We want to offer plywood mills a gantry side stacker for the end of a hand lay-up line. Today two people carry each glued mat to the pile. The mats are 2440 x 1220 mm, about 20 mm thick, usually 36 kg and at most 60 kg. They are loose veneers with wet glue between, so they sag and slip. The machine should take each mat from the line and lay it on a pile beside it, one every 45 seconds, with edges within 20 mm of each other. Piles swell in the middle. I want 1.1 m above the floor at the crown, up to 1.6 tonnes.

The line delivers at 660 mm above the floor. Mills won't dig a pit, and a forklift with forks 85 mm high must be able to fetch the pile. Everything, including whatever swings or slides out, has to stay within 5 m along the line and 5.5 m across it, under roof beams at 3.6 m. Keep it below 2 tonnes so that the mill can unload it. They have 380 V three-phase on 16 A sockets, with 4.25 kW allowed for motors, and air at 6 bar. It's dusty and gluey in there, so IP54. The mill fences the area, but we supply emergency stops at the line side and at the pile side.

We expect to build about 40 a year. This is a mid-priced machine and cost matters: the buyers are small and medium mills comparing it with two wages. Their own fitters will look after it, so wearing parts should be things that they can buy locally. How and where we make it is up to you.

# The design

The mat decides most of this. It is a stack of loose wet sheets, so suction would lift only the top veneer, and pushing it would shear the stack. It has to be carried from below over its whole area, then released without being dragged.

**Getting under a wet mat, and out again**

I carry it on tines. One comb from one side would need tines about 1,240 mm long, and its withdrawal would pull the mat after it. Two combs whose tips stop 160 mm apart need 620 mm, and their friction forces oppose each other. The heaviest mat weighs 590 N and a hold-down frame adds 600 N, so about 1,200 N lies on 34 of the 38 tines, 35 N each. A 25.4 x 15.9 x 2 tube has I = 5,100 mm⁴ and sags 35 x 620³ / (8 x 210,000 x 5,100) = 1.0 mm. The one-sided tine carries twice the load at twice the length: sixteen times the sag, 16 mm. That decides it. The tips are cut at 45 degrees, so that they ramp under a drooping edge.

The tines run across the belts, so they can't come up between them. A pin deck therefore lifts the mat first. Sixty pins rise 75 mm, from 10 below the belts to 725 above the floor, and the tines pass 12 under the mat. Tines, rollers and pins share a 145 mm pitch, with the pins midway between tines. Four 63 mm air cylinders give 7.5 kN against a 0.6 kN mat and the deck's own weight; their rods also guide the deck.

When the combs withdraw, rubber-faced rails press on the mat and four bent fingers hang beside its edges. Four 25 mm cylinders at 2 bar press with 390 N, and lift with 330 N against the frame's 210 N.

**Raising the head instead of the pile**

A scissor table under the pile would keep the head at one height. With a metre of travel it closes to a few hundred millimetres, which means a pit or a ramp. So the pile stands on three skids, 203 mm high, and the whole head goes up and down by 1,100 mm. The price is a hoist for about 650 kg of head.

The line's middle lies 1,320 mm behind the front posts' faces. The pile's middle lies 830 in front of them, which leaves 220 between posts and pile, so the carriage travels 2,150 mm. With the mat it weighs about 420 kg. If the lifting chains hung at the front posts, it would tip the frame: 420 x 0.83 = 350 kg m against about 290 x 0.5 = 145 from the lift frame. I therefore carry the top side beams 590 mm forward and drop the front chains from idlers there, at 606 in front of the posts. The carriage now overhangs by 0.22 m, or 95 kg m, against 320, and all four chains stay tight. Each front chain carries about 3.1 kN, a twentieth of what 16B chain breaks at.

The guide beams reach further still, and the front bearing block stops 734 mm ahead of the chain. At 1,040 N that is 760 N m on a section modulus of 47,400 mm³, so 16 MPa. The 6.35 mm wall is there for stiffness and for tapped M6 rail screws.

The whole machine must not tip either. The parts that stay put weigh about 750 kg, with their middle at least 1.1 m behind the front feet: 825 kg m against 340.

**The drives**

One 38.1 mm line shaft turns all four hoist chains, so the frame stays level. Two 28 kg weights keep the chain tails tight and leave 6.4 kN to lift. At a sprocket radius of 61 mm that is 390 N m, and 290 at the reducer after 11:15 teeth. From rest I count on 0.39 efficiency, which asks 15 N m of the motor; 2.2 kW at 1,400 rpm gives 15, and 22 for a minute. The head rises at 130 mm/s. The brake sits on the worm, so no V-belt lies between it and the load: it gives 16 N m where 7.2 is needed.

The carriage runs on supported 25 mm round rails. Its blocks see about 950 N on average against a rating of 6,000 N for 50 km, which gives some 12,600 km or 2.9 million mats. For the drive I considered a chain loop, which needs idlers at the beam ends and a tensioner. Instead, a sprocket walks along roller chain welded to a tube. It costs little and tolerates dust. A 0.75 kW gearmotor gives 1.5 kN at 414 mm/s; accelerating 420 kg at 1 m/s² takes 0.42 kN. At full speed the carriage holds 36 J, and each end has two 50 J buffers.

The combs use the same idea. Each sprocket lies between two racks, one for each comb, so a single shaft drives them in opposition. Friction under a loaded mat is about 600 N at a coefficient of 0.5, and the 0.55 kW motor gives 1.65 kN. The conveyor's 0.75 kW gives 74 N m at the drum, or 1.6 kN on the belts, far more than a mat on rollers asks.

**Making forty a year**

That volume pays for welding fixtures and drilling jigs, but not for tooling. The frames are mild steel tube, apart from the S355 tines, sawn and welded; plates are laser cut, and tapped where needed. This asks for mostly square ends and butt joints. Sills have 2 mm walls and posts 3 mm, which keeps the weight down. Rail holes are drilled after welding, from one jig, so that the rails lie parallel. The long shafts are plain bright bar with clamp bushes, so each sprocket can be slid into line with its rack or chain before it is tightened. Pillow blocks, chain, motors, cylinders and switches are catalogue parts.

Cables climb the infeed front post in a carrier to the lift frame, and a second carrier takes two of them and one air hose on to the carriage. The portal goes up first. The conveyor slides in from its end and is shimmed level; then come the lift frame and the carriage, both from the pile side, and the hoist. The terminal box, the cabinet and the pallet stand follow. Bolted end plates close the guide beams, so the bearing blocks can slide off their rails; the carriage itself is unbolted from them and lifted over the outer buffers.

**What holds and what doesn't yet**

- Mat size: the open combs' tips stand 1,345 mm apart for its 1,220, and 17 tines a side lie under its 2,440, met. 60 kg: a tine is bent with 17 of the 355 MPa that it yields at, met. Line height: the belts run at 660 mm, met.
- Pile height: met. At the upper switch the tines' underside is at 1,280 mm, 180 above a 1.1 m crown.
- Pile mass: met. A skid with half of 1.6 tonnes on it is bent with 11 MPa, and yields at 235.
- Forks: the skids leave 203 mm over the floor strips, 118 more than the forks need; how far wet mats sag between the skids is to be tested. No pit: all of it stands on the floor, met.
- Space: met. 4.46 m along the line, 4.86 m across it with the combs' full sweep, and 3.22 m high, of the 5, 5.5 and 3.6 allowed.
- Mass: about 1,540 kg and 22 kg of props against 2,000, met as an estimate and still to be weighed.
- Motors: 2.2 + 0.75 + 0.75 + 0.55 = 4.25 kW, met. At 380 V they draw 5.0 + 2.0 + 2.0 + 1.6 = 10.6 A, or 13.1 with the hoist at its peak, of the 16: met. The cylinder forces above need 6 bar at most: met.
- Rate: the moves of a full-height cycle add up to 26 s. With ramps I expect under 45 s; to be tested.
- Edges within 20 mm: each mat falls about 60 mm, the first ones too, as told below; to be tested.
- IP54: filters and terminal box are rated for it; the cabinet's own seals are to be tested, and the orders for all other exposed electrical parts, such as motors, worm brake, valves, sensors and buttons, must ask for it.
- Stops at the line side and the pile side: met, on the terminal box and the cabinet's desk, in two channels. Local spares: met for bearings, drive chains and cylinders; missed for the racks, which are welded on, and for their sprockets, whose teeth are faced to 6 mm. The racks must give way to bolted-on attachment chain, and the combs' roller stands must make room for its lugs. Which links carry lugs, how wide the bars under them must be and where the rollers then go is to be worked out. Catalogue teeth, 9.2 mm wide in a 9.65 mm chain, would let a rack stray only 0.2 mm either way, where 6 mm teeth allow 1.8; so the sprockets stay faced, and a drawing for a local turner comes with the machine. Whether mills accept that is still to be asked.
- Cost: not costed; parts and hours have to be priced and set against two wages before release.

There are trade-offs. The guide beams still reach back over the conveyor, so the tops of the tines can't sink below 266 mm. Over a pile, the controller takes the height of its end from the photocell, reckons the crown from the count of mats and stops the tines 48 mm above it, so that a mat falls 64. On skids of 102 mm the first four or five mats would fall up to 160, and their edges would suffer. On skids of 203 mm the first one falls 58; the added height takes the room of four mats. The lowest mat also overhangs the skids by 419 mm at one end and may need a base board, which the sag test must decide.

One reducer chain carries the whole 6.4 kN, at about a ninth of its breaking load. If it broke, the brake on the worm would hold nothing. A second spring brake therefore sits on the infeed end of the hoist shaft, outside the rear post. It gives 800 N m, twice the 390 that the head puts on the shaft, and falls in when the encoder on that shaft leaves the set speed. If that takes 0.2 s, the head drops about 0.2 m and needs as much again to stop; to be tested. So the head must still be propped for work beneath it. Four props come with the machine, tubes 50.8 mm square and 1,780 long. They stand on the floor under the guide beams, just inside the front and rear sills, with the carriage at home. The model doesn't show them. The chains run in the open and rely on the mill's fence. Its gates need switches in the stop circuit, which the model lacks; the mill has yet to say where they go.

The model that follows doesn't have the bolted-on racks or the gate switches; no machine is released before both are fitted, and they and the second brake are tried.

design.py (build123d, millimetres) builds the pieces and their assembly, and ends with product, the parts list, where each made piece names the folder of its shop programs. Part 1 of 6:

FILE: design.py
"""Gantry side stacker for glued plywood veneer mats.

X runs along the line toward the infeed, Y away from the pile, Z up. The origin lies on the floor,
midway between the front faces of the front posts.
"""

import functools
import itertools
import math
from collections import defaultdict, namedtuple

from build123d import *


# ---------------------------------------------------------------- stock
Section = namedtuple("Section", "w h wall")  # all wall thicknesses
CORNER = 1.5  # a tube's outside corner radius, in walls
POST = Section(88.9, 101.6, 3)
CROSS = Section(76.2, 88.9, 3)
BRACE = Section(76.2, 88.9, 4)
SILL = Section(50.8, 88.9, 3)
FLOOR_TIE = Section(50.8, 88.9, 2)
TIE = Section(50.8, 101.6, 2)
GUIDE = Section(63.5, 101.6, 6.35)
BRIDGE = Section(63.5, 63.5, 4)
TOP_TUBE = Section(50.8, 57.15, 2)
DROP_LEG = Section(50.8, 50.8, 2)
RISER = Section(57.15, 25.4, 3)
END_BEAM = Section(50.8, 88.9, 5)
HANGER = Section(88.9, 50.8, 3)
RACK_TUBE = Section(50.8, 31.75, 3)
RACK_STAY = Section(38.1, 57.15, 2)
TAIL_STAY = Section(38.1, 44.45, 2)  # it passes over the rear beam
RACK_BAR = Section(25.4, 19.05, 2)
COMB = Section(41.275, 41.275, 2.5)
TINE = Section(25.4, 15.875, 2)
LADDER = Section(31.75, 31.75, 2)
SQUARE = Section(50.8, 50.8, 3)
TRESTLE = SQUARE._replace(wall=2)
DECK = Section(38.1, 50.8, 2)
DECK_PIN = Section(19.05, 19.05, 1.5)
SKID = Section(101.6, 203.2, 3)  # so tall that the first mat falls no further than the later ones
SLIDER = Section(82.55, 50.8, 5)  # channel; its flange takes the whole end of the comb's top rail, which is welded all round
TRAY = Section(82.55, 38.1, 4)  # channel
ANGLE = Section(38.1, 76.2, 6.35)
SHIM, LIGHT, PANEL, PLATE, HEAVY, THICK = 3.04, 4.76, 7.94, 9.53, 12.7, 19.05  # plate
BREAK = 0.3  # on cut edges that a hand meets, where the piece is too large to tumble
CLEAR = {4: 4.5, 5: 5.5, 6: 6.6, 8: 9, 10: 11, 12: 13, 16: 17, 22: 22.5}  # clearance holes
GAUGE_HOLE, GAUGE_PLAY = 8, 3  # slots and wide holes let rail blocks and cylinders be set this far either way on their weldments
SIDES, ENDS = (-1, 1), ("outer", "infeed")

# ---------------------------------------------------------------- bought parts
Chain = namedtuple("Chain", "pitch roller inside link pin width high waist plate tooth")  # ISO 606
CHAIN_08B = Chain(12.7, 8.51, 7.75, 11.3, 4.45, 17, 11.8, 8.5, 1.55, 7.2)
CHAIN_10B = Chain(15.875, 10.16, 9.65, 13.28, 5.08, 19.6, 14.7, 14.7, 1.6, 6)  # with straight side plates; narrow teeth let a rack stray 1.8 either way
CHAIN_16B = Chain(25.4, 15.88, 17.02, 25.45, 8.28, 36.1, 21, 15, 3.1, 16.2)
Bush = namedtuple("Bush", "bore outside grip flange screws")  # keyless clamp bush: its screws draw a slit cone tight between shaft and hub
BUSH_25, BUSH_32, BUSH_38 = Bush(25.4, 34, 18, 56, 6), Bush(31.75, 43, 18, 65, 8), Bush(38.1, 50, 22, 72, 8)
BUSH_COLLAR = 17
Wheel = namedtuple("Wheel", "chain teeth hub long bush", defaults=[None])
HOIST_WHEEL = Wheel(CHAIN_16B, 15, 70, 45)
REDUCER_WHEEL = Wheel(CHAIN_16B, 11, 61, 45)
HEAD_WHEEL = Wheel(CHAIN_16B, 15, 76, BUSH_38.grip, BUSH_38)
LINE_WHEEL = Wheel(CHAIN_16B, 15, 76, 2 * BUSH_38.grip, BUSH_38)
DRIVE_WHEEL = Wheel(CHAIN_08B, 25, 45, 28)
DRIVEN_WHEEL, BRIDGE_WHEEL = (Wheel(CHAIN_08B, DRIVE_WHEEL.teeth, 68, bush.grip, bush) for bush in (BUSH_25, BUSH_32))
SHUTTLE_WHEEL = Wheel(CHAIN_10B, 19, 68, BUSH_32.grip, BUSH_32)
COMB_WHEEL = Wheel(CHAIN_10B, 13, 50, BUSH_25.grip, BUSH_25)
HOIST_R, SHUTTLE_R, COMB_R = (w.chain.pitch / 2 / math.sin(math.pi / w.teeth) for w in (HOIST_WHEEL, SHUTTLE_WHEEL, COMB_WHEEL))
Pillow = namedtuple("Pillow", "bore high long wide bolts hole slot foot top body seat ring short race rim grub end")
UCP208 = Pillow(38.1, 49.2, 184, 54, 137, 17, 21, 18, 98, 35, 80, 49.2, 19, 21, 51.8, 8, 8)
UCP206 = Pillow(31.75, 42.9, 165, 48, 121, 17, 21, 17, 83, 30, 62, 38.1, 15.9, 19, 40.5, 6, 5)
UCP205 = Pillow(25.4, 36.5, 140, 38, 105, 13, 18, 15, 71, 27, 52, 34.1, 14.3, 17, 33.7, 6, 5)
SLIP = 0.04  # a bought bore over bright bar
Guide = namedtuple("Guide", "d axis base foot holes pitch screw top wide long high bolts_x bolts_y")  # supported round rail with its open block
SBR25 = Guide(25, 33, 55, 6, 35, 200, 6, 60, 60, 130, 47, 40, 100)
SBR20 = Guide(20, 27, 45, 5, 30, 150, 5, 50, 48, 50, 39, 35, 35)
Track = namedtuple("Track", "d wide stud long seat seat_long throw")  # stud-type track roller; KRE has an eccentric seat
KRE52 = Track(52, 24, 20, 36, 24, 18, 1)
KR32 = Track(32, 14, 12, 25, 12, 11, 0)
Screw = namedtuple("Screw", "flats head flange")
FLANGE_HEAD = {6: Screw(10, 6.6, 14.2), 8: Screw(13, 8.1, 18), 10: Screw(15, 9.2, 22.3), 12: Screw(16, 11.5, 26.6)}  # DIN 6921
HEX_HEAD = {10: Screw(16, 6.4, 0), 12: Screw(18, 7.5, 0), 16: Screw(24, 10, 0)}  # ISO 4017
CAP_HEAD = {4: Screw(3, 4, 7), 5: Screw(4, 5, 8.5), 6: Screw(5, 6, 10)}  # ISO 4762
NUT_M10, NUT_M12, NUT_M16 = 8.4, 10.8, 14.8  # ISO 4032
THIN_M10, THIN_M12, THIN_M22, STUD_NUT, WASHER, DECK_WASHER = 5, 6, 8, 16, 2, 3
GEAR_H, GEAR_L, GEAR_FOOT, GEAR_SHAFT, GEAR_KEY = 80, 350, 15, 22, 6  # cycloidal gearmotor
GEAR_BOLTS, GEAR_BOLTS_AT, GEAR_NOSE = (76, 120), -76, 10  # bolt pattern, its middle and the shaft's shoulder behind the chain
MOTOR_TURNS, GEAR_RATIO, OVERLOAD = 1400 / 60, 17, 1.5  # turns a second, and what an inverter gives for a minute
CHAIN_TAKE_UP, EARTH_OFF, EARTH_LUG_T, EARTH_LUG_L = 14, 100, 1, 20
MOTOR_H, MOTOR_FOOT, MOTOR_SHAFT, MOTOR_SHAFT_L, MOTOR_D, MOTOR_L = 100, 13, 28, 60, 196, 330  # IEC 100L B3
MOTOR_BOLTS, MOTOR_BOLTS_AT, INPUT_L, INPUT_KEY = (160, 140), 133, 50, 8
WORM_H, WORM_SHAFT, WORM_NOSE, WORM_RATIO = 100, 25, 186, 40  # worm reducer size 100
BRAKE_D, BRAKE_L, BRAKE_BORE, BRAKE_BOLTS, BRAKE_AT = 128, 57.4, 20, 112, 2 * WORM_NOSE - 3  # on the worm's far end
OUTPUT_H, OUTPUT_SHAFT, OUTPUT_KEY, OUTPUT_CHAIN = 200, 38, 10, 145
SPROCKET_OUT = 7  # set so far along its key, the reducer's sprocket keeps its chain 4 off the bearing cover
REDUCER_FOOT, REDUCER_BASE, REDUCER_BOLTS = 25, (240, 270), (190, 220)
THRUST_OFF, THRUST_GAP, THRUST_L, THRUST_BOLT = 35, 12, 40, 80  # the screws that hold the reducer against its chain
MOTOR_PULLEY, WORM_PULLEY, BELT_CENTRES = 100, 125, 288
V_TOP, V_HIGH, V_OVER, V_FLANK, V_GROOVES = 13, 8, 3.3, 20, (25, 40)  # ISO 4183, section A
KEY_PROUD = {6: 2.5, 8: 3, 10: 3}  # DIN 6885, above the shaft
PULLEY_HUB, PULLEY_SCREW = 54, 8
BUFFER_D, BUFFER_L, BUFFER_STUD = 20, 20, 8
BIG_BUFFER_D, BIG_BUFFER_L, BIG_BUFFER_STUD = 50, 40, 16
SENSOR_D, SENSOR_L = 12, 55
HUB_L, HUB_W, HUB_H, HUB_BOLTS, PLUG_TOP = 130, 54, 16, 110, 56  # M12 distributor
HUB_PORTS = [(x, y) for y in (-13, 13) for x in (-36, -12, 12, 36)]
JACK_W, JACK_L, JACK_BOLTS, JACK_NECK, JACK_CAP = 75, 171, 56, 25, 32  # tie-rod cylinder 63 x 75
RAM_D, RAM_BARREL, RAM_L, RAM_CAP, RAM_NECK, RAM_THREAD = 30, 26.6, 164, 17, 28, 22  # ISO 6432 cylinder 25 x 100
FORK_D, FORK_W, FORK_PIN, FORK_END, FORK_NECK_D, FORK_NECK_L = 12, 24, 48, 14, 20, 18  # DIN 71752 G 12 x 24
VALVE_L, VALVE_H, VALVE_T, VALVE_PORT, VALVE_BOLT = 67, 35, 22, 11.25, (11, -13)
G18, G14, G38 = 9.73, 13.157, 16.66  # ISO 228
TEE_H, TEE_ARM, FITTING_L, PORT_DEPTH, HOSE = 18, 20, 18, 7, 8
COIL_PLUGS, REGULATOR_W, REGULATOR_OUT = [(x, -50, VALVE_T / 2) for x in (62, -62)], 40, 26
GEAR_GLANDS, MOTOR_GLANDS = ((88, 0, -178), (88, 0, -280)), ((-20, 116, -160), (20, 116, -160))
CARRIER_W, CARRIER_H, CARRIER_PITCH, CARRIER_WALL, CARRIER_BOLTS = 70, 50, 56, 4, 30

# ---------------------------------------------------------------- portal
HALF = 1750
POST_H = 2750
REAR_Y = 2120  # front face of the rear posts
DEPTH = REAR_Y + POST.h
POST_X, POST_IN = HALF - POST.w / 2, HALF - POST.w
TIE_Z = 2010
INNER_SILL_X = 550
ARM = 590  # overhang of the top side beams
STUB_L, BRACE_ANGLE = 204, 48
SIDE_TOP, CROSS_TOP = POST_H + POST.h, POST_H + CROSS.h
BEARER_XS, CROSS_BEARER_YS = (-615, 175), (1610, 1950)
BIG_PAD_W, BIG_PAD_L, LOW_PAD, HIGH_PAD = 57.15, 190, 15.875, 28.575
SMALL_PAD_W, SMALL_PAD_L, TALL_PAD = 44.45, 150, 31.75
HUNG_PAD_W, HUNG_PAD_L, HUNG_PAD = 50.8, 170, 20.637
LEVEL_W, LEVEL_H, LEVEL_Z, LEVEL_BOLT = 38.1, 60, 48, 80  # each screw stands on its head

# ---------------------------------------------------------------- hoist
HOIST_DOWN, HOIST_UP = 750, 350
SHAFT_Y, SHAFT_Z, SHAFT_HALF = REAR_Y + CROSS.w / 2, SIDE_TOP + LOW_PAD + UCP208.high, 1742
IDLER_Y, IDLER_Z, IDLER_FROM = -545, SHAFT_Z + RISER.h, 1468
FRONT_CHAIN_X, REAR_CHAIN_X, INNER_BLOCK_X, MIDDLE_BLOCK_XS = 1637, 1595, 1505, (-10, 160)
FRONT_FALL_Y, REAR_FALL_Y, TAIL_Y = IDLER_Y - HOIST_R, SHAFT_Y - HOIST_R, SHAFT_Y + HOIST_R
TAIL_END, TAIL_TOP, REAR_TOP, REAR_END, FRONT_TOP, FRONT_END = -58, -26, 9, 57, 116, 165  # pins, counted from the back of the shaft's sprocket
DRIVE_Z = CROSS_TOP + HEAVY
HOIST_LINKS = 44
HOIST_CENTRES = (HOIST_LINKS - (REDUCER_WHEEL.teeth + LINE_WHEEL.teeth) / 2) * CHAIN_16B.pitch / 2
REDUCER_X = -95
REDUCER_Y = SHAFT_Y - math.sqrt(HOIST_CENTRES**2 - (DRIVE_Z + OUTPUT_H - SHAFT_Z) ** 2)
MOTOR_X, MOTOR_Y = REDUCER_X - math.sqrt(BELT_CENTRES**2 - (WORM_H - MOTOR_H) ** 2), REDUCER_Y - WORM_NOSE
BED_W, MOTOR_BED_W, TAKE_UP = 250, 240, 36  # the belts' take-up
BED_Y, BED_L = sum(CROSS_BEARER_YS) / 2, CROSS_BEARER_YS[1] - CROSS_BEARER_YS[0] + 50
KEEPER_LEAN, KEEPER_OUT, KEEPER_FROM, KEEPER_BAR_W, KEEPER_ROD = 45, 230, 1460, 38, 190
SHOE_OUT, SHOE_T = HOIST_R + CHAIN_16B.high / 2 + 3, HEAVY
WEIGHT_X, WEIGHT_W, WEIGHT_L = (FRONT_CHAIN_X + REAR_CHAIN_X) / 2, 76.2, 300
WEIGHT_T, WEIGHT_FRONT = 152.4, 25.4  # 28 kg: on its quarter turn of wrap, a front chain needs 230 N at its tail
EYE_D, EYE_FLATS, EYE_OVER, EYE_UNDER, EYE_HOLE, EYE_THREAD = 28, 25, 13, 25, 8.4, 16
ANCHOR_SHANK, TAIL_SHANK, RELIEF_D, RELIEF_L = 100, 24, 13, 5
WEIGHT_TOP = SHAFT_Z + TAIL_END * CHAIN_16B.pitch - EYE_UNDER
EAR_W, EAR_HOLE, ROD_D, ROD_X = 40, 17, 15.875, 1687  # the weight's guide, behind the post
ROD_SEAT = 41 / 64 * 25.4  # an inch drill
ROD_Y = TAIL_Y + WEIGHT_FRONT + EAR_W / 2
ROD_LOW, ROD_HIGH = WEIGHT_TOP - WEIGHT_L - HOIST_UP, WEIGHT_TOP + HOIST_DOWN
ENCODER_X, ENCODER_D, READER_BOLTS = 1380, 81, 50
READER_H = SHAFT_Z - ENCODER_D / 2 - 0.8 - CROSS_TOP - HEAVY
CATCH_D, CATCH_RIM, CATCH_BORE, CATCH_L, CATCH_FLANGE, CATCH_PITCH, CATCH_HUB = 326, 270, 88, 95, 13, 210, 50  # spring brake on the shaft's infeed end
CATCH_DOWN, CATCH_BOLTS, CATCH_SEAT = 242, (44, 90), (76.2, 124)  # its plate is bolted to a seat on the rear post, below the shaft
CATCH_END = HALF + THICK + HEAVY + CATCH_HUB + 20

# ---------------------------------------------------------------- lift frame
LINE_Y = 1320  # centre line of the conveyor, and of the carriage at home
STROKE = 2150
BEAM_X, BEAM_LOW, BEAM_REAR = 1532, 1478, 2220
BEAM_Z, BEAM_TOP, BEAM_OUT = BEAM_LOW + GUIDE.h / 2, BEAM_LOW + GUIDE.h, BEAM_X + GUIDE.w / 2
SPAN = 530  # carriage's middle to its cross beams
BLOCK_IN, OVERRUN, SQUEEZE = 20, 15, 20  # the blocks stand inside the cross beams; free way from a working place to the buffers, and what these give
BLOCK_END = SPAN - BLOCK_IN + SBR25.long / 2
NOSE_Y = LINE_Y - STROKE - BLOCK_END - OVERRUN - SQUEEZE - 5
STRIKER_X, STRIKER_L, STOP_Z, STOP_W = 1452, 62, 1516, 56
STOP_OFF = SQUARE.h / 2 + OVERRUN + BIG_BUFFER_L
RAIL_L, RAIL_SCREWS = 3370, 17
SLOW_LEAD, STOP_LEAD, SENSE_GAP = 110, 2, 2  # the shuttle's switches trip this far ahead of its working places
RAIL_Y = LINE_Y - STROKE / 2
END_PLATE_W, STOP_H, END_BOLTS = 76, 50, 56
LEG_IN = BEAM_OUT + THICK  # the bridge's legs stand off on packers, clear of the shoes and their flags
POST_PLAY, RACK_PLAY = 0.5, 0.4
ROLLER_X, ROLLER_OFF, ARM_END = POST_IN - KRE52.d / 2 - POST_PLAY, 26, POST_IN - 4  # post rollers
ARM_BACK, CHEEK_L, CHEEK_H = 32, 80, 48
HOIST_STOP_W, HOIST_STOP_L = 25.4, 50
LUG_W, LUG_END = 50, 22
FRONT_LUG_W, GUSSET_OFF = 80, 32
FEELER_OUT, FEELER_Y, FEELER_LOW, PHOTOCELL_Z = BEAM_OUT + COMB.w, -1012, 1120, 920
PHOTOCELL_DIP, WEDGE_D, WEDGE_WALL, WEDGE_L = 30, 22.225, 4.8, 8  # the beam meets the pile's end 200 under the tines, which is more than a full pile's crown and the hoist's ramp
STRIP_W, STRIP_L, SLOT_L, STRIP_DOWN = 38, 250, 220, 70
SWITCH_X, SWITCH_Y, FLAG_END = 1672, -STRIP_W / 2, 1648
FLAG_H, HOIST_LEAD = 80, 50  # the hoist's end switches trip this far ahead of its stops, and stay made up to them; the ramp takes 30
PICK = -283  # hoist position at which the tines pass 12 under a lifted mat, and the raised hold-down is 12 over it
RELEASE = -24  # where the hoist stops over 30 mats: the tines are 48 above the crown
SWITCH_ZS = (BEAM_Z - HOIST_DOWN, BEAM_Z + PICK, BEAM_Z + HOIST_UP)

# ---------------------------------------------------------------- shuttle
CAR_TOP, CAR_HALF = BEAM_TOP + SBR25.top, 1480
SHOE_FROM, SHOE_TO, SHOE_FLAG_H = 1330, 1568, 50
RACK_X, RACK_FROM, RACK_L, RACK_PINS = 1150, 270, 2280, (-3, 138)
MESH = 0.6  # between a chain rack's rollers and the roots of its sprocket
RACK_Z = CAR_TOP + RACK_TUBE.h + CHAIN_10B.high / 2
BRIDGE_Y, SHUTTLE_Z = 330, RACK_Z + SHUTTLE_R + MESH
BEARING_SHIM = 2.66
BRIDGE_LOW = SHUTTLE_Z + UCP206.high + BEARING_SHIM + HUNG_PAD
BRIDGE_TOP = BRIDGE_LOW + BRIDGE.h
TOP_TUBE_X, TOP_TUBE_FROM, TOP_TUBE_Z = 950, BRIDGE_Y + BRIDGE.w / 2, BRIDGE_LOW + BRIDGE.h / 2
SHUTTLE_BLOCK_X, SHUTTLE_CHAIN_X = 1030, 800
SHORT_LINKS, SHORT_CENTRES = 60, BRIDGE_TOP + PLATE + SHIM + GEAR_H - SHUTTLE_Z

# ---------------------------------------------------------------- combs
LOWER_TOP, HANGER_X, END_X, END_HALF = 1344, 1135, 1425, 1215
LOWER_Z = LOWER_TOP - SILL.h / 2
COMB_OPEN, COMB_STROKE, COMB_BLOCKS = 1280, 600, (850, 1160)  # from the carriage's middle
COMB_OVERRUN, COMB_FLAG_AT, COMB_FLAG_L, COMB_SWITCH_Z = 10, 820, 60, 1340  # a comb stops within half its flag, short of the buffers
SLIDER_FROM, SLIDER_TO, SLIDER_TOP = 780, 1330, LOWER_TOP + SBR20.top + SLIDER.wall
SHUT_STOP = COMB_BLOCKS[0] - SBR20.long / 2 - COMB_STROKE - COMB_OVERRUN - BUFFER_L
COMB_RAIL_L, COMB_RAIL_SCREWS, COMB_RAIL_AT = 990, 6, (SHUT_STOP + END_HALF) / 2
COMB_STOP_W, COMB_STOP_H, COMB_BUFFER_OFF = 62, 42, 21
COMB_SHAFT_Y, COMB_SHAFT_Z = LINE_Y - SPAN, LOWER_TOP + TALL_PAD + UCP205.high
COMB_RACK_X, COMB_RACK_PINS, COMB_CHAIN_X, COMB_BLOCK_XS = 880, (-3, 42), 45, (-790, 115, 790)
BAR_OFF = COMB_R + MESH + CHAIN_10B.high / 2 + RACK_BAR.h / 2  # shaft to the middle of either rack bar
BAR_PAST = 65
COMB_TOP_Z = COMB_SHAFT_Z - BAR_OFF - RACK_BAR.h / 2 - 4 + COMB.h / 2
UPRIGHT_XS, TINE_RAIL_HALF = (-1305, -435, 435, 1305), 1365
PITCH, TINES, TINE_L, TINE_TOP, TINE_BEVEL = 145, 19, 620, 996, 45
COMB_MOTOR_Z = LOWER_TOP + PLATE + GEAR_H
COMB_MOTOR_Y = COMB_SHAFT_Y + math.sqrt(SHORT_CENTRES**2 - (COMB_MOTOR_Z - COMB_SHAFT_Z) ** 2)
STAND_X, LOW_ROLLER_OFF = COMB_RACK_X + 15, 48
RACK_ROLLER_OFF = BAR_OFF + RACK_BAR.h / 2 + KR32.d / 2 + RACK_PLAY

# ---------------------------------------------------------------- hold-down
HOLD_UP, HOLD_DOWN = 15, 85  # a stroke of 100
GRIP_LOW, GRIP_W, GRIP_T = 1025, 25, 3  # rubber under the rails
LADDER_X, LADDER_LOW, LADDER_HALF, LADDER_OFF, RUNG_PITCH = -85, GRIP_LOW + GRIP_T, 1380, 540, 685
RUNG_XS = [LADDER_X + (k - 1.5) * RUNG_PITCH for k in range(4)]
FINGER_XS = (-5.5 * PITCH, 3.5 * PITCH)
FINGER_W, FINGER_REACH, FINGER_BACK, FINGER_DOWN, FINGER_R, FINGER_SET = 32, 100, 20, 62, 6, 25
RAM_XS, RAM_OFF, RAM_Z = (RUNG_XS[0], RUNG_XS[-1]), 440, 1272
FORK_Z = LADDER_LOW + LADDER.h + 24
PUSH_D, PUSH_L, PUSH_THREAD, PUSH_DEPTH = 15.875, 75, 10, 22
PUSH_STUD, PUSH_RELIEF, PUSH_OVER = 34, 9.4, 16  # its shoulder stands this far over the fork, for a lock nut

# ---------------------------------------------------------------- conveyor and pin deck
BELT_TOP, BELT_W, BELT_T, BELT_YS = 660, 50, 3, (-450, -150, 150, 450)
DRUM_D, DRUM_WALL, DRUM_L, DRUM_XS = 88.9, 3, 1160, (-1490, 1740)
DRUM_Z, DRUM_SHAFT_HALF, DRUM_SHAFT_DRIVE = BELT_TOP - BELT_T - DRUM_D / 2, 645, 730
ROLL_D, ROLL_L, ROLL_FROM, ROLLS, AXLE_D, AXLE_FLATS = 50, 1240, -1160, 20, 12, 10
ROLL_Z = BELT_TOP - BELT_T - ROLL_D / 2
SIDE_OFF, SIDE_OVER, BED_TOP = 615, 100, DRUM_Z - UCP205.high - TALL_PAD
SIDE_OUT, LEG_L = SIDE_OFF + SQUARE.w / 2, BED_TOP - SQUARE.h
LEG_XS, FOOT_XS, FOOT_H, TAB_W = (-1310, 1600), (-960, 1240), 140, 38
JACK_XS, JACK_OFF, JACK_BESIDE, DECK_STROKE = (-1090, 1300), 510, 70, 75
JACK_Z = FOOT_H + SQUARE.h + PLATE
DECK_LOW, DECK_OFF, DECK_ENDS = JACK_Z + JACK_L + JACK_NECK + DECK_WASHER + PLATE, 555, 22
DECK_FLAG_XS, NOSE_OUT, NOSE_DOWN, NOSE_H, DECK_LEAD = (1150, -950), 12, 25, 15, 3  # flags at opposite corners, seen in the stroke's last 3 only
CLEAT_W, CLEAT_H, CLEAT_BOLT_Z, CLEAT_SLOT = 38, 88, 116, 12  # the conveyor is shimmed level under its feet, then bolted to the inner sills
PIN_XS, PIN_TOP = [ROLL_FROM + (k - 0.5) * PITCH for k in range(ROLLS)], BELT_TOP - 10
BELT_TAKE_UP, TAKE_UP_HALF, TAKE_UP_SCREW, TAKE_UP_BOLT = 30, 86, 8, 60  # of the tail drum
BELT_PIN_D, BELT_PIN_L, BELT_PLAY = 12.7, 35, 2  # pins that track the lower strands
LONG_LINKS = 82
LONG_CENTRES = (LONG_LINKS - DRIVE_WHEEL.teeth) * CHAIN_08B.pitch / 2
OUTRIGGER_L, OUTRIGGER_Z = 240, DRUM_Z - LONG_CENTRES - GEAR_H - SHIM - PLATE - SQUARE.h / 2
PANEL_X, PANEL_Z, PANEL_L, PANEL_H = 300, 215, 340, 130
VALVE_ON_PANEL, REGULATOR_ON_PANEL, REGULATOR_BOLTS = (70, 38), (-100, 20), 56
SEAT_X, SUPPLY_X = 700, 800  # the carriage's valve, and the air supply on the rear rail

# ---------------------------------------------------------------- cable ways
ARCH_X, ARCH_R, ARCH_FIXED = HALF + TRAY.w / 2, 125, 15
ARCH = ((10, 1300), (10, 2200), (-215, 2535), (-430, 2535), (-430, 1505))  # Y and Z of the carrier's corners
TROUGH_Z, TROUGH_L = 1280, 880
PAST_STOP = 15  # beside the post the lift frame's cables swing inward, clear of the lower hoist stop
LOOP_X, LOOP_FIXED = 1265, 27
LOOP = ((BRIDGE_Y - 36, BRIDGE_TOP + CARRIER_H / 2), (1600, BRIDGE_TOP + CARRIER_H / 2), (1600, CAR_TOP + TRAY.wall + CARRIER_H / 2), (900, CAR_TOP + TRAY.wall + CARRIER_H / 2))
LOOP_R, TRAY_FROM, TRAY_L = 100, 760, 1790
DROP_Y, DROP_LANES, GROMMET_HOLE = 835, (-20, 0, 20), 15  # where the cables go down through the tray
BOX_W, BOX_H, BOX_D, BOX_WALL, BOX_FLOOR = 280, 300, 140, 1.5, 8
BOX_X, BOX_Z, BOX_BOLTS = 1865, 1150, (180, 240)
BOX_EARTH = (22, -105)
GLANDS = [(x, z) for z in (45, 100) for x in (-90, -45, 0, 45, 90)]  # across the box and out from its back
POST_HUB_Z, BRIDGE_HUB_X, BED_HUB_X = 1000, 1450, 900

# ---------------------------------------------------------------- control cabinet
CABINET_X, CABINET_Y = 2340, -20  # the middle of its front
CABINET_W, CABINET_D, CABINET_LOW, DESK_FRONT, DESK_SLOPE = 700, 300, 85, 960, 15
DESK_REAR = DESK_FRONT + CABINET_D * math.tan(math.radians(DESK_SLOPE))
SKIN, SKIN_R, LIP, NOTCH = 1.21, 1.5, 25, 3.5  # its sheet, the inside of a bend, the rear flanges and the relief beside a flange
STILT_TOP, STILT_TOE, STILT_IN, STILT_R = 80, 45, 5, 3  # its tapered feet
DOORWAY_W, DOORWAY_H, DOOR_Z, DOOR_GAP = 650, 810, 515, 3
DOOR_W, DOOR_H = DOORWAY_W - 2 * DOOR_GAP, DOORWAY_H - 2 * DOOR_GAP
DOOR_D, REBATE_D, REBATE_LIP, SEAL, PIVOT_IN = 20, 28, 16, 12, 10  # the door's rim squeezes the seal by a third
PIVOT_X = PIVOT_IN - DOOR_W / 2
HANDLE, HANDLE_PEG, HANDLE_L, SPINDLE, TONGUE_T = (DOOR_W / 2 - 38, 45), 70, 85, 8, 3
VENT_W, VENT_OUT, VENT_HOLE, VENT_ZS = 150, 12, 125, (280, 825)
SCREEN, SCREEN_SIZE = (-175, 150), (203, 149)  # across the desk and up its slope
SCREEN_HOLE, SCREEN_STUDS, SCREEN_D = (172, 120), (188, 134), 34
BUTTONS, BUTTON_D = [(75 * k, y) for y in (100, 200) for k in range(4)], 48
BACK_H, BACK_Z = DESK_REAR - CABINET_LOW - 2 * NOTCH, (DESK_REAR + CABINET_LOW) / 2
BACK_BOLT_X, BACK_BOLT_PITCH = CABINET_W / 2 - 14, 400
TRUNK, TRUNK_THREAD, TRUNK_GLANDS = 20, 32, ((-235, -420), (-175, -420))  # for the machine's cable and the supply cord
WELD_NUT, NUT_M5 = 5, 4.7  # DIN 929 M6, ISO 4032
CHASSIS, CHASSIS_BOLTS, CHASSIS_EARTH = (560, 640), (520, 610), (120, -305)  # the mounting plate and all on it
DIN_W, DIN_H, DIN_L, DIN_BOLTS, DIN_YS = 35, 7.5, 510, 480, (245, 105, -240)  # EN 60715 rails
Module = namedtuple("Module", "w h deep")
BREAKER, CONTACTOR, SAFETY_RELAY, POWER_SUPPLY = Module(54, 82, 76), Module(45, 78, 90), Module(22.5, 100, 115), Module(40, 100, 115)
PLC, TERMINALS, INVERTER = Module(180, 90, 86), Module(496, 48, 52), Module(80, 185, 140)
INVERTER_XS, INVERTER_Y, INVERTER_BOLTS, INVERTER_FOOT = [120 * k - 220 for k in range(4)], -75, 173, 6
RESISTOR, RESISTOR_AT = Module(175, 60, 30), (170, 190)  # the hoist's braking resistor, on the cabinet's floor under the outlet filter
RESISTOR_L, RESISTOR_FOOT, RESISTOR_BOLTS, RESISTOR_LEADS = 215, 2, 198, 30

# ---------------------------------------------------------------- work
MAT_L, MAT_W, MAT_T, MAT_FROM = 2440, 1220, 20, 400
PILE_X, PILE_Y, PILE_MATS, CROWN, CROWN_ACROSS = -150, LINE_Y - STROKE, 30, 75, 25
SKID_PITCH, SKID_L = 900, 1350
FLOOR_STRIP_W, FLOOR_STRIP_OFF = 76.2, 575

ALONG_X, ALONG_Y, UPRIGHT = Plane.YZ, Plane((0, 0, 0), (-1, 0, 0), (0, 1, 0)), Plane.XY
ON_FLOOR, FROM_TOP = (Align.CENTER, Align.CENTER, Align.MIN), (Align.CENTER, Align.CENTER, Align.MAX)
FROM_LEFT, FROM_BOTTOM = (Align.MIN, Align.CENTER), (Align.CENTER, Align.MIN)
X, Y, Z = Vector(1, 0, 0), Vector(0, 1, 0), Vector(0, 0, 1)
DESK = Plane((0, 0, DESK_FRONT), X, Z.rotate(Axis.X, DESK_SLOPE))


# ================================================================ places
def on(origin, x_way, z_way):
    """A place at origin, with the piece's X and Z along the given ways."""
    return Location(Plane(origin, x_way, z_way))


def rail_holes(guide, count):
    """A rail's screws, staggered to either side of its shaft."""
    return [((-1) ** k * guide.holes / 2, (k - (count - 1) / 2) * guide.pitch) for k in range(count)]


def pair(pitch, y=0):
    return [(s * pitch / 2, y) for s in SIDES]


def corners(width, length):
    return [(i * width / 2, j * length / 2) for i in SIDES for j in SIDES]


def screw_seat(wheel):
    """On the axis of a keyed sprocket, with Z along its set screw."""
    return Pos(0, 0, wheel.long / 2) * Rot(0, 90, 0)


def bush_seats(wheel):
    """Where a sprocket takes a clamp bush: at its hub's end, and a long one at its face too."""
    face = -wheel.chain.tooth / 2
    return [Pos(0, 0, face + wheel.long), Pos(0, 0, face) * Rot(180, 0, 0)][: wheel.long // wheel.bush.grip]


STEP = 360 / HOIST_WHEEL.teeth
TOP_RUN = math.hypot(SHAFT_Y - IDLER_Y, IDLER_Z - SHAFT_Z) / CHAIN_16B.pitch


def hoist_pin(k, run):
    """Y and Z of pin k of a hoist chain: up the tail, over the shaft, along the top run (if any), over the idler and down the fall."""
    shaft, quarter = Vector(SHAFT_Y, SHAFT_Z), HOIST_WHEEL.teeth / 4
    last = Vector(IDLER_Y, IDLER_Z) if run else shaft
    if k < 0:
        return shaft + Vector(HOIST_R, k * CHAIN_16B.pitch)
    if k < quarter:
        return shaft + Vector(HOIST_R, 0).rotate(Axis.Z, k * STEP)
    if k < quarter + run:
        return shaft + Vector(0, HOIST_R) + (last - shaft) * ((k - quarter) / run)
    if k < 2 * quarter + run:
        return last + Vector(HOIST_R, 0).rotate(Axis.Z, (k - run) * STEP)
    return last + Vector(-HOIST_R, (2 * quarter + run - k) * CHAIN_16B.pitch)


@functools.cache
def carrier_links(path, radius):
    """The place of each link of a cable carrier, at its rear pivot."""
    with BuildLine() as line:
        FilletPolyline(*path, radius=radius)
    wire = line.wire()
    count = round(wire.length / CARRIER_PITCH)
    pivots = [wire @ (k / count) for k in range(count + 1)]
    if (pivots[0] - Vector(path[0])).length > 1:
        pivots.reverse()
    return [on(p, q - p, Z) for p, q in zip(pivots, pivots[1:])]


# Each chain or belt drive: its origin on the driving wheel, X toward the driven wheel, Z away from the motor.
HOIST_DRIVE = on((REDUCER_X + OUTPUT_CHAIN + SPROCKET_OUT, REDUCER_Y, DRIVE_Z + OUTPUT_H), (0, SHAFT_Y - REDUCER_Y, SHAFT_Z - DRIVE_Z - OUTPUT_H), X)
BELT_DRIVE = on((MOTOR_X, MOTOR_Y, DRIVE_Z + MOTOR_H), (REDUCER_X - MOTOR_X, 0, WORM_H - MOTOR_H), -Y)
SHUTTLE_DRIVE = on((SHUTTLE_CHAIN_X, BRIDGE_Y, SHUTTLE_Z + SHORT_CENTRES), -Z, X)
COMB_DRIVE = on((COMB_CHAIN_X, COMB_MOTOR_Y, COMB_MOTOR_Z), (0, COMB_SHAFT_Y - COMB_MOTOR_Y, COMB_SHAFT_Z - COMB_MOTOR_Z), -X)
DRUM_DRIVE = on((DRUM_XS[0], LINE_Y + SIDE_OFF - GEAR_BOLTS_AT, DRUM_Z - LONG_CENTRES), Z, Y)
DRIVING, DRIVEN = Rot(0, 0, 90), Rot(0, 0, -90)  # a roller lies in a tooth gap of each wheel
WORM_AT = BELT_DRIVE * Pos(BELT_CENTRES, 0, 0)
HOIST_WHEELS = [HOIST_DRIVE * Pos(HOIST_CENTRES, 0, 0) * DRIVEN] + [on((s * x, SHAFT_Y, SHAFT_Z), Y, s * out * X) for x, out in ((REAR_CHAIN_X, -1), (FRONT_CHAIN_X, 1)) for s in SIDES]
IDLER_WHEEL = on((FRONT_CHAIN_X - IDLER_FROM, 0, 0), Z, -X)  # on its own shaft
IDLERS = [on((s * IDLER_FROM, IDLER_Y, IDLER_Z), s * X, Y.rotate(Axis.X, -TOP_RUN * STEP)) for s in SIDES]
SHUTTLE_DRIVEN, COMB_DRIVEN = (drive * Pos(SHORT_CENTRES, 0, 0) * DRIVEN for drive in (SHUTTLE_DRIVE, COMB_DRIVE))
DRUM_DRIVEN = DRUM_DRIVE * Pos(LONG_CENTRES, 0, 0) * DRIVEN
SHUTTLE_WHEELS = [on((s * RACK_X, BRIDGE_Y, SHUTTLE_Z), -Z, -s * X) for s in SIDES]
COMB_WHEELS = [on((s * COMB_RACK_X, COMB_SHAFT_Y, COMB_SHAFT_Z), -Z, -s * X) for s in SIDES]
KEEPER_WAY = Y.rotate(Axis.X, KEEPER_LEAN)


# ================================================================ shared outlines
def rims(plate):
    """The outline of a flat piece, on both its faces."""
    return [edge for face in plate.faces().filter_by(Axis.Z) for edge in face.outer_wire().edges()]


def hollow(section, plane):
    """A tube's section about the plane's origin."""
    with BuildSketch(plane) as outline:
        RectangleRounded(section.w, section.h, CORNER * section.wall)
        RectangleRounded(section.w - 2 * section.wall, section.h - 2 * section.wall, (CORNER - 1) * section.wall, mode=Mode.SUBTRACT)
    return outline.sketch


def channel(section, plane):
    """A channel's section, its back on the plane's origin and its flanges up."""
    with BuildSketch(plane) as outline:
        Rectangle(section.w, section.h, align=FROM_BOTTOM)
        with Locations((0, section.wall)):
            Rectangle(section.w - 2 * section.wall, section.h, align=FROM_BOTTOM, mode=Mode.SUBTRACT)
    return outline.sketch


def lug(width, reach, end, hole, play=0):
    """A lug from its welded edge at the origin along X, with a hole at reach, or a slot across it."""
    with BuildSketch() as outline:
        Rectangle(reach + end, width, align=FROM_LEFT)
        fillet(outline.vertices().group_by(Axis.X)[-1], 10)
        with Locations((reach, 0)):
            if play:
                SlotCenterToCenter(2 * play, hole, rotation=90, mode=Mode.SUBTRACT)
            else:
                Circle(hole / 2, mode=Mode.SUBTRACT)
    return outline.sketch


def pad(width, length, pillow, thread):
    """Flat bar, tapped for a pillow block."""
    with BuildSketch() as outline:
        Rectangle(length, width)
        with GridLocations(pillow.bolts, 0, 2, 1):
            Circle(thread / 2, mode=Mode.SUBTRACT)
    return outline.sketch


def profile(*points):
    """Half the section of a round piece about Z: radius and height of each corner."""
    with BuildSketch(Plane.XZ) as outline:
        with BuildLine():
            Polyline(*points, close=True)
        make_face()
    return outline.sketch


def hexagon(flats, z=0):
    with BuildSketch(Plane.XY.offset(z)) as outline:
        RegularPolygon(flats / 2, 6, major_radius=False)
    return outline.sketch


# ================================================================ portal
def make_post():
    with BuildPart() as post:
        extrude(hollow(POST, UPRIGHT), POST_H)
    return post.part


def make_switch_post():
    with BuildPart() as post:
        extrude(hollow(POST, UPRIGHT), POST_H)
        with Locations(Plane((POST.w / 2, 20, POST_HUB_Z), Z, X)), GridLocations(HUB_BOLTS, 0, 2, 1):
            Hole(2, POST.wall + 1)  # M4 for the distributor
    return post.part


def make_long_sill():
    with BuildPart() as sill:
        extrude(hollow(FLOOR_TIE, ALONG_X), POST_IN, both=True)
    return sill.part


def make_side_sill():
    with BuildPart() as sill:
        extrude(hollow(FLOOR_TIE, ALONG_Y), REAR_Y - POST.h)
    return sill.part


def make_inner_sill():
    with BuildPart() as sill:
        extrude(hollow(FLOOR_TIE, ALONG_Y), DEPTH - 2 * SILL.w)
    return sill.part


def make_sill_tab():
    with BuildPart() as tab:
        extrude(lug(CLEAT_W, CLEAT_BOLT_Z - FLOOR_TIE.h, 16, 10), -PLATE)  # M10
    return tab.part


def make_tie():
    with BuildPart() as tie:
        extrude(hollow(TIE, ALONG_Y), REAR_Y - POST.h)
    return tie.part


def make_top_side_beam():
    with BuildPart() as beam:
        extrude(hollow(POST, ALONG_Y), ARM + DEPTH - 2 * LIGHT)
    return beam.part


def make_top_beam_cap():
    with BuildPart() as cap:
        with BuildSketch():
            RectangleRounded(POST.w, POST.h, CORNER * POST.wall)
        extrude(amount=LIGHT)
    return cap.part


def make_top_cross_beam():
    with BuildPart() as beam:
        extrude(hollow(CROSS, ALONG_X), POST_IN, both=True)
    return beam.part


STUB_AXIS = STUB_L - CROSS.w / 2 * math.tan(math.radians(BRACE_ANGLE / 2))
BRACE_AXIS = (ARM - CROSS.w / 2) / math.sin(math.radians(BRACE_ANGLE))


def make_tip_stub():
    with BuildPart() as stub:
        extrude(hollow(BRACE, ALONG_X), STUB_AXIS + BRACE.w)
        split(bisect_by=Plane((STUB_AXIS, 0, 0), z_dir=X.rotate(Axis.Z, BRACE_ANGLE / 2)), keep=Keep.BOTTOM)
    return stub.part


def make_tip_brace():
    with BuildPart() as brace:
        extrude(hollow(BRACE, ALONG_X.offset(-BRACE.w)), BRACE_AXIS + 2 * BRACE.w)
        split(bisect_by=Plane((0, 0, 0), z_dir=X.rotate(Axis.Z, -BRACE_ANGLE / 2)))
        split(bisect_by=Plane((BRACE_AXIS, 0, 0), z_dir=X.rotate(Axis.Z, 90 - BRACE_ANGLE)), keep=Keep.BOTTOM)
    return brace.part


def make_bearer():
    with BuildPart() as bearer:
        extrude(hollow(SILL, ALONG_Y), REAR_Y - CROSS.w)
    return bearer.part


def make_cross_bearer():
    with BuildPart() as bearer:
        extrude(hollow(SILL, ALONG_X), BEARER_XS[1] - BEARER_XS[0] - SILL.w)
    return bearer.part


def make_reducer_bed():
    with BuildPart() as bed:
        with BuildSketch():
            RectangleRounded(BED_W, BED_L, 8)
            with Locations((0, REDUCER_Y - BED_Y)), GridLocations(*REDUCER_BOLTS, 2, 2):
                SlotCenterToCenter(CHAIN_TAKE_UP, CLEAR[12], rotation=90, mode=Mode.SUBTRACT)
        extrude(amount=HEAVY)
        chamfer(bed.faces().filter_by(Axis.Z).edges(), BREAK)
    return bed.part


def make_motor_bed():
    with BuildPart() as bed:
        with BuildSketch():
            RectangleRounded(MOTOR_BED_W, BED_L, 8)
            with Locations((0, MOTOR_Y + MOTOR_BOLTS_AT - BED_Y)), GridLocations(*MOTOR_BOLTS, 2, 2):
                SlotCenterToCenter(TAKE_UP, CLEAR[10], mode=Mode.SUBTRACT)  # IEC 100L feet
        extrude(amount=HEAVY)
        chamfer(bed.faces().filter_by(Axis.Z).edges(), BREAK)
    return bed.part


def make_idler_riser():
    with BuildPart() as riser:
        extrude(hollow(RISER, ALONG_Y), BIG_PAD_L / 2, both=True)
    return riser.part


def make_low_pad():
    with BuildPart() as bar:
        extrude(pad(BIG_PAD_W, BIG_PAD_L, UCP208, 12), -LOW_PAD)
    return bar.part


def make_high_pad():
    with BuildPart() as bar:
        extrude(pad(BIG_PAD_W, BIG_PAD_L, UCP208, 12), -HIGH_PAD)
    return bar.part


def tapped_block(long):
    with BuildPart() as block:
        Box(LEVEL_W, LEVEL_W, long, align=ON_FLOOR)
        Hole(8)  # M16
    return block.part


def make_levelling_block():
    return tapped_block(LEVEL_H)


def make_screw_block():
    return tapped_block(THRUST_L)


def make_hoist_stop():
    with BuildPart() as stop:
        Box(HOIST_STOP_W, THICK, HOIST_STOP_L, align=ON_FLOOR)
    return stop.part


def make_keeper_leg():
    """About the hoist shaft's axis."""
    top = [Vector(KEEPER_OUT, s * KEEPER_BAR_W / 2).rotate(Axis.Z, KEEPER_LEAN) for s in SIDES]
    with BuildPart() as leg:
        with BuildSketch():
            Polygon((CROSS.w / 2, CROSS_TOP - 6 - SHAFT_Z), (CROSS.w / 2, POST_H + 6 - SHAFT_Z), (CROSS.w / 2 + 6, POST_H + 6 - SHAFT_Z), *top, align=None)
        extrude(amount=LIGHT / 2, both=True)
        chamfer(leg.faces().filter_by(Axis.Z).edges(), BREAK)
    return leg.part


def make_keeper_bar():
    with BuildPart() as bar:
        with BuildSketch():
            with Locations((KEEPER_FROM - WEIGHT_X, 0)):
                Rectangle(HALF + LIGHT - KEEPER_FROM, KEEPER_BAR_W, align=FROM_LEFT)
            Circle(CLEAR[12] / 2, mode=Mode.SUBTRACT)
        extrude(amount=PLATE)
    return bar.part


def make_keeper_shoe():
    with BuildPart() as shoe:
        with BuildSketch():
            RectangleRounded(80, 50, 8)
            Circle(6, mode=Mode.SUBTRACT)  # M12
        extrude(amount=SHOE_T)
    return shoe.part


def make_rod_lug():
    with BuildPart() as plate:
        extrude(lug(EAR_W, ROD_Y - DEPTH, 18, ROD_SEAT), HEAVY / 2, both=True)
        with Locations(Plane.YZ.offset(ROD_Y - DEPTH + 18)):
            Hole(3, 18)  # M6 set screw
    return plate.part


def make_catch_seat():
    with BuildPart() as seat:
        with BuildSketch():
            Rectangle(*CATCH_SEAT)
            with GridLocations(*CATCH_BOLTS, 2, 2):
                Circle(6, mode=Mode.SUBTRACT)  # M12
        extrude(amount=THICK)
    return seat.part


def make_catch_plate():
    """About the hoist shaft's axis. It is bolted on once the shaft lies in its bearings."""
    with BuildPart() as plate:
        with BuildSketch():
            Circle(CATCH_D / 2)
            Rectangle(CATCH_SEAT[0], CATCH_DOWN + CATCH_SEAT[1] / 2, align=(Align.CENTER, Align.MAX))
            Circle(UCP208.bore / 2 + 1, mode=Mode.SUBTRACT)
            with GridLocations(CATCH_PITCH, CATCH_PITCH, 2, 2):
                Circle(5, mode=Mode.SUBTRACT)  # M10
            with Locations((0, -CATCH_DOWN)), GridLocations(*CATCH_BOLTS, 2, 2):
                Circle(CLEAR[12] / 2, mode=Mode.SUBTRACT)
        extrude(amount=HEAVY)
    return plate.part


def make_reader_pad():
    with BuildPart() as plate:
        with BuildSketch():
            RectangleRounded(76, 36, 5)
            with GridLocations(READER_BOLTS, 0, 2, 1):
                Circle(2, mode=Mode.SUBTRACT)  # M4
        extrude(amount=HEAVY)
    return plate.part


def make_slotted_strip():
    with BuildPart() as strip:
        with BuildSketch():
            RectangleRounded(STRIP_L, STRIP_W, 8)
            SlotOverall(SLOT_L, SENSOR_D + 0.5, mode=Mode.SUBTRACT)
        extrude(amount=PLATE)
    return strip.part


def make_box_plate():
    with BuildPart() as plate:
        with BuildSketch():
            RectangleRounded(BOX_W + 10, BOX_H, 8)
            with Locations(BOX_EARTH, *corners(*BOX_BOLTS)):
                Circle(2.5, mode=Mode.SUBTRACT)  # M5
        extrude(amount=-PANEL)
    return plate.part


# ================================================================ hoist
def plain_shaft(d, start, end):
    """Bright bar along X. It is too long for keyways to be milled: its sprockets are slid into line and clamped"""
    with BuildPart() as shaft:
        with BuildSketch(ALONG_X.offset(start)):
            Circle(d / 2)
        extrude(amount=end - start)
        chamfer(shaft.faces().filter_by(Axis.X).edges(), BREAK)
    return shaft.part


def make_hoist_shaft():
    return plain_shaft(UCP208.bore, -SHAFT_HALF, CATCH_END)


IDLER_L, KEY_L, KEY_H, KEY_DEEP = SHAFT_HALF - IDLER_FROM, 32, 8, 5  # DIN 6885 A 10 x 8 x 32
KEY_AT = FRONT_CHAIN_X - IDLER_FROM - 16


def make_idler_shaft():
    with BuildPart() as shaft:
        with BuildSketch(ALONG_X):
            Circle(UCP208.bore / 2)
        extrude(amount=IDLER_L)
        chamfer(shaft.edges().filter_by(GeomType.CIRCLE), 1)
        with BuildSketch(Plane.XY.offset(UCP208.bore / 2)):
            with Locations((KEY_AT, 0)):
                SlotOverall(KEY_L, OUTPUT_KEY)
        extrude(amount=-KEY_DEEP, mode=Mode.SUBTRACT)
    return shaft.part


def eye_bolt(shank):
    """Its eye, at the origin, takes the last pin of a 16B chain between the outer plates."""
    r, neck = EYE_THREAD / 2, -EYE_UNDER - RELIEF_L
    end = -EYE_UNDER - shank
    with BuildPart() as bolt:
        revolve(profile((0, end), (r - 1.5, end), (r, end + 1.5), (r, neck), (RELIEF_D / 2, neck), (RELIEF_D / 2, -EYE_UNDER), (EYE_D / 2, -EYE_UNDER), (EYE_D / 2, EYE_OVER), (0, EYE_OVER)))
        with Locations((0, 0, EYE_OVER)), GridLocations(EYE_FLATS + 10, 0, 2, 1):
            Box(10, EYE_D, 2 * EYE_OVER, align=FROM_TOP, mode=Mode.SUBTRACT)
        with Locations(Plane.YZ):
            Hole(EYE_HOLE / 2, EYE_D)
    return bolt.part


def make_chain_anchor():
    return eye_bolt(ANCHOR_SHANK)


def make_tail_eye():
    return eye_bolt(TAIL_SHANK)


def make_tail_weight():
    # The rear tail's eye is set two turns out, so that the front tail carries it all; both are drawn home
    with BuildPart() as weight:
        with Locations((0, WEIGHT_T / 2 - WEIGHT_FRONT)):
            Box(WEIGHT_W, WEIGHT_T, WEIGHT_L, align=FROM_TOP)
        with GridLocations(FRONT_CHAIN_X - REAR_CHAIN_X, 0, 2, 1):
            Hole(EYE_THREAD / 2, TAIL_SHANK + 4)  # M16
            Hole(7, TAIL_SHANK + 10)
    return weight.part


def make_weight_ear():
    with BuildPart() as ear:
        extrude(lug(EAR_W, ROD_X - WEIGHT_X - WEIGHT_W / 2, 20, EAR_HOLE), HEAVY / 2, both=True)
    return ear.part

def make_weight_rod():
    with BuildPart() as rod:
        Cylinder(ROD_D / 2, ROD_HIGH - ROD_LOW + 2 * HEAVY + 10)
    return rod.part


# ================================================================ lift frame
def make_guide_beam():
    """About the middle of its rail."""
    with BuildPart() as beam:
        extrude(hollow(GUIDE, ALONG_Y.offset(NOSE_Y + HEAVY - RAIL_Y)), BEAM_REAR - NOSE_Y - HEAVY)
        chamfer(beam.faces().filter_by(Axis.Y).edges(), BREAK)
        with Locations(Plane.XY.offset(GUIDE.h / 2)), Locations(*rail_holes(SBR25, RAIL_SCREWS)):
            Hole(SBR25.screw / 2, GUIDE.wall + 1)
    return beam.part


def make_nose_cap():
    with BuildPart() as cap:
        with BuildSketch():
            RectangleRounded(GUIDE.w, GUIDE.h, CORNER * GUIDE.wall)
            with GridLocations(0, END_BOLTS, 1, 2):
                Circle(5, mode=Mode.SUBTRACT)  # M10
        extrude(amount=-HEAVY)
    return cap.part


def make_end_plate():
    with BuildPart() as plate:
        with BuildSketch() as outline:
            with Locations((0, -GUIDE.h / 2)):
                Rectangle(END_PLATE_W, GUIDE.h + STOP_H, align=FROM_BOTTOM)
            fillet(outline.vertices().group_by(Axis.Y)[-1], 18)
            with GridLocations(0, END_BOLTS, 1, 2):
                Circle(CLEAR[10] / 2, mode=Mode.SUBTRACT)
        extrude(amount=HEAVY)
    return plate.part


def make_home_stop():
    with BuildPart() as plate:
        extrude(lug(STOP_W, BEAM_X - GUIDE.w / 2 - STRIKER_X, STOP_W / 2, 10), -THICK)  # M10 for a buffer
    return plate.part


def make_rear_beam():
    with BuildPart() as beam:
        extrude(hollow(TIE, ALONG_X), BEAM_X - GUIDE.w / 2, both=True)
    return beam.part


def make_leg_packer():
    with BuildPart() as packer:
        Box(BRIDGE.w + 12, GUIDE.h - 2 * CORNER * GUIDE.wall, THICK, align=ON_FLOOR)
    return packer.part


def make_bridge_leg():
    with BuildPart() as leg:
        extrude(hollow(BRIDGE, UPRIGHT), BRIDGE_LOW - BEAM_LOW)
        chamfer(leg.faces().filter_by(Axis.Z).edges(), BREAK)
    return leg.part


def make_bridge_beam():
    with BuildPart() as beam:
        extrude(hollow(BRIDGE, ALONG_X), LEG_IN + BRIDGE.w, both=True)
        chamfer(beam.faces().filter_by(Axis.X).edges(), BREAK)
        with Locations((BRIDGE_HUB_X, 0, BRIDGE.h / 2)), GridLocations(HUB_BOLTS, 0, 2, 1):
            Hole(2, BRIDGE.wall + 1)  # M4 for the distributor
        with Locations((LOOP_X, 0, BRIDGE.h / 2)), GridLocations(CARRIER_BOLTS, 0, 2, 1):
            Hole(2, BRIDGE.wall + 1)  # M4 for the cable carrier
    return beam.part


def make_top_tube():
    """It ties the bridge to the rear beam, against the push of the shuttle's sprockets."""
    with BuildPart() as tube:
        extrude(hollow(TOP_TUBE, ALONG_Y), BEAM_REAR - TOP_TUBE_FROM)
        chamfer(tube.faces().filter_by(Axis.Y).edges(), BREAK)
    return tube.part


def make_drop_leg():
    with BuildPart() as leg:
        extrude(hollow(DROP_LEG, UPRIGHT), TOP_TUBE_Z - TOP_TUBE.h / 2 - BEAM_TOP)
    return leg.part


def make_hung_pad():
    with BuildPart() as bar:
        extrude(pad(HUNG_PAD_W, HUNG_PAD_L, UCP206, 12), -HUNG_PAD)
    return bar.part


def make_bearing_shim():
    # A pack that sets the depth of the shuttle's mesh either way, drawn as one leaf
    with BuildPart() as shim:
        extrude(pad(HUNG_PAD_W, HUNG_PAD_L, UCP206, CLEAR[12]), -BEARING_SHIM)
    return shim.part


def make_tall_pad():
    with BuildPart() as bar:
        extrude(pad(SMALL_PAD_W, SMALL_PAD_L, UCP205, 10), -TALL_PAD)
    return bar.part


def make_gearmotor_plate():
    with BuildPart() as plate:
        with BuildSketch():
            with Locations((0, 13)):
                RectangleRounded(GEAR_BOLTS[0] + 40, GEAR_BOLTS[1] + 76, 8)
            with GridLocations(*GEAR_BOLTS, 2, 2):
                SlotCenterToCenter(CHAIN_TAKE_UP, CLEAR[10], rotation=90, mode=Mode.SUBTRACT)
            with Locations((0, EARTH_OFF)):
                Circle(2.5, mode=Mode.SUBTRACT)  # M5 earth screw
        extrude(amount=-PLATE)
    return plate.part


def make_motor_shim():
    # A thinner one tightens the drum's chain, a thicker one the shuttle's
    with BuildPart() as shim:
        with BuildSketch():
            RectangleRounded(GEAR_BOLTS[0] + 28, GEAR_BOLTS[1] + 28, 8)
            with GridLocations(*GEAR_BOLTS, 2, 2):
                Circle(CLEAR[10] / 2, mode=Mode.SUBTRACT)
        extrude(amount=-SHIM)
    return shim.part


def make_front_lug():
    with BuildPart() as plate:
        extrude(lug(FRONT_LUG_W, FRONT_CHAIN_X - BEAM_OUT, LUG_END, CLEAR[16]), -HEAVY)
    return plate.part


def make_rear_lug():
    with BuildPart() as plate:
        extrude(lug(LUG_W, REAR_CHAIN_X - BEAM_OUT, LUG_END, CLEAR[16]), -HEAVY)
    return plate.part


LUG_TOP = BEAM_TOP - CORNER * GUIDE.wall


def make_lug_gusset():
    reach, high = FRONT_CHAIN_X - BEAM_OUT + 12, 70
    with BuildPart() as gusset:
        with BuildSketch():
            Polygon((0, 0), (0, -high), (8, -high), (reach, -8), (reach, 0), align=None)
        extrude(amount=LIGHT / 2, both=True)
    return gusset.part


def make_roller_arm():
    with BuildPart() as arm:
        with BuildSketch():
            Rectangle(ARM_END - BEAM_OUT, GUIDE.h, align=FROM_LEFT)
            with Locations((ROLLER_X - BEAM_OUT, ROLLER_OFF)):
                Circle(KRE52.seat / 2, mode=Mode.SUBTRACT)
        extrude(amount=THICK / 2, both=True)
    return arm.part


def make_roller_cheek():
    reach = ARM_BACK - THICK / 2 + KRE52.d / 2 + POST_PLAY
    with BuildPart() as cheek:
        extrude(lug(CHEEK_H, reach, CHEEK_L - reach, KRE52.seat), -THICK)
    return cheek.part


def make_feeler_tube():
    with BuildPart() as tube:
        extrude(hollow(COMB, UPRIGHT), BEAM_TOP - FEELER_LOW)
        chamfer(tube.faces().filter_by(Axis.Z).edges(), BREAK)
    return tube.part
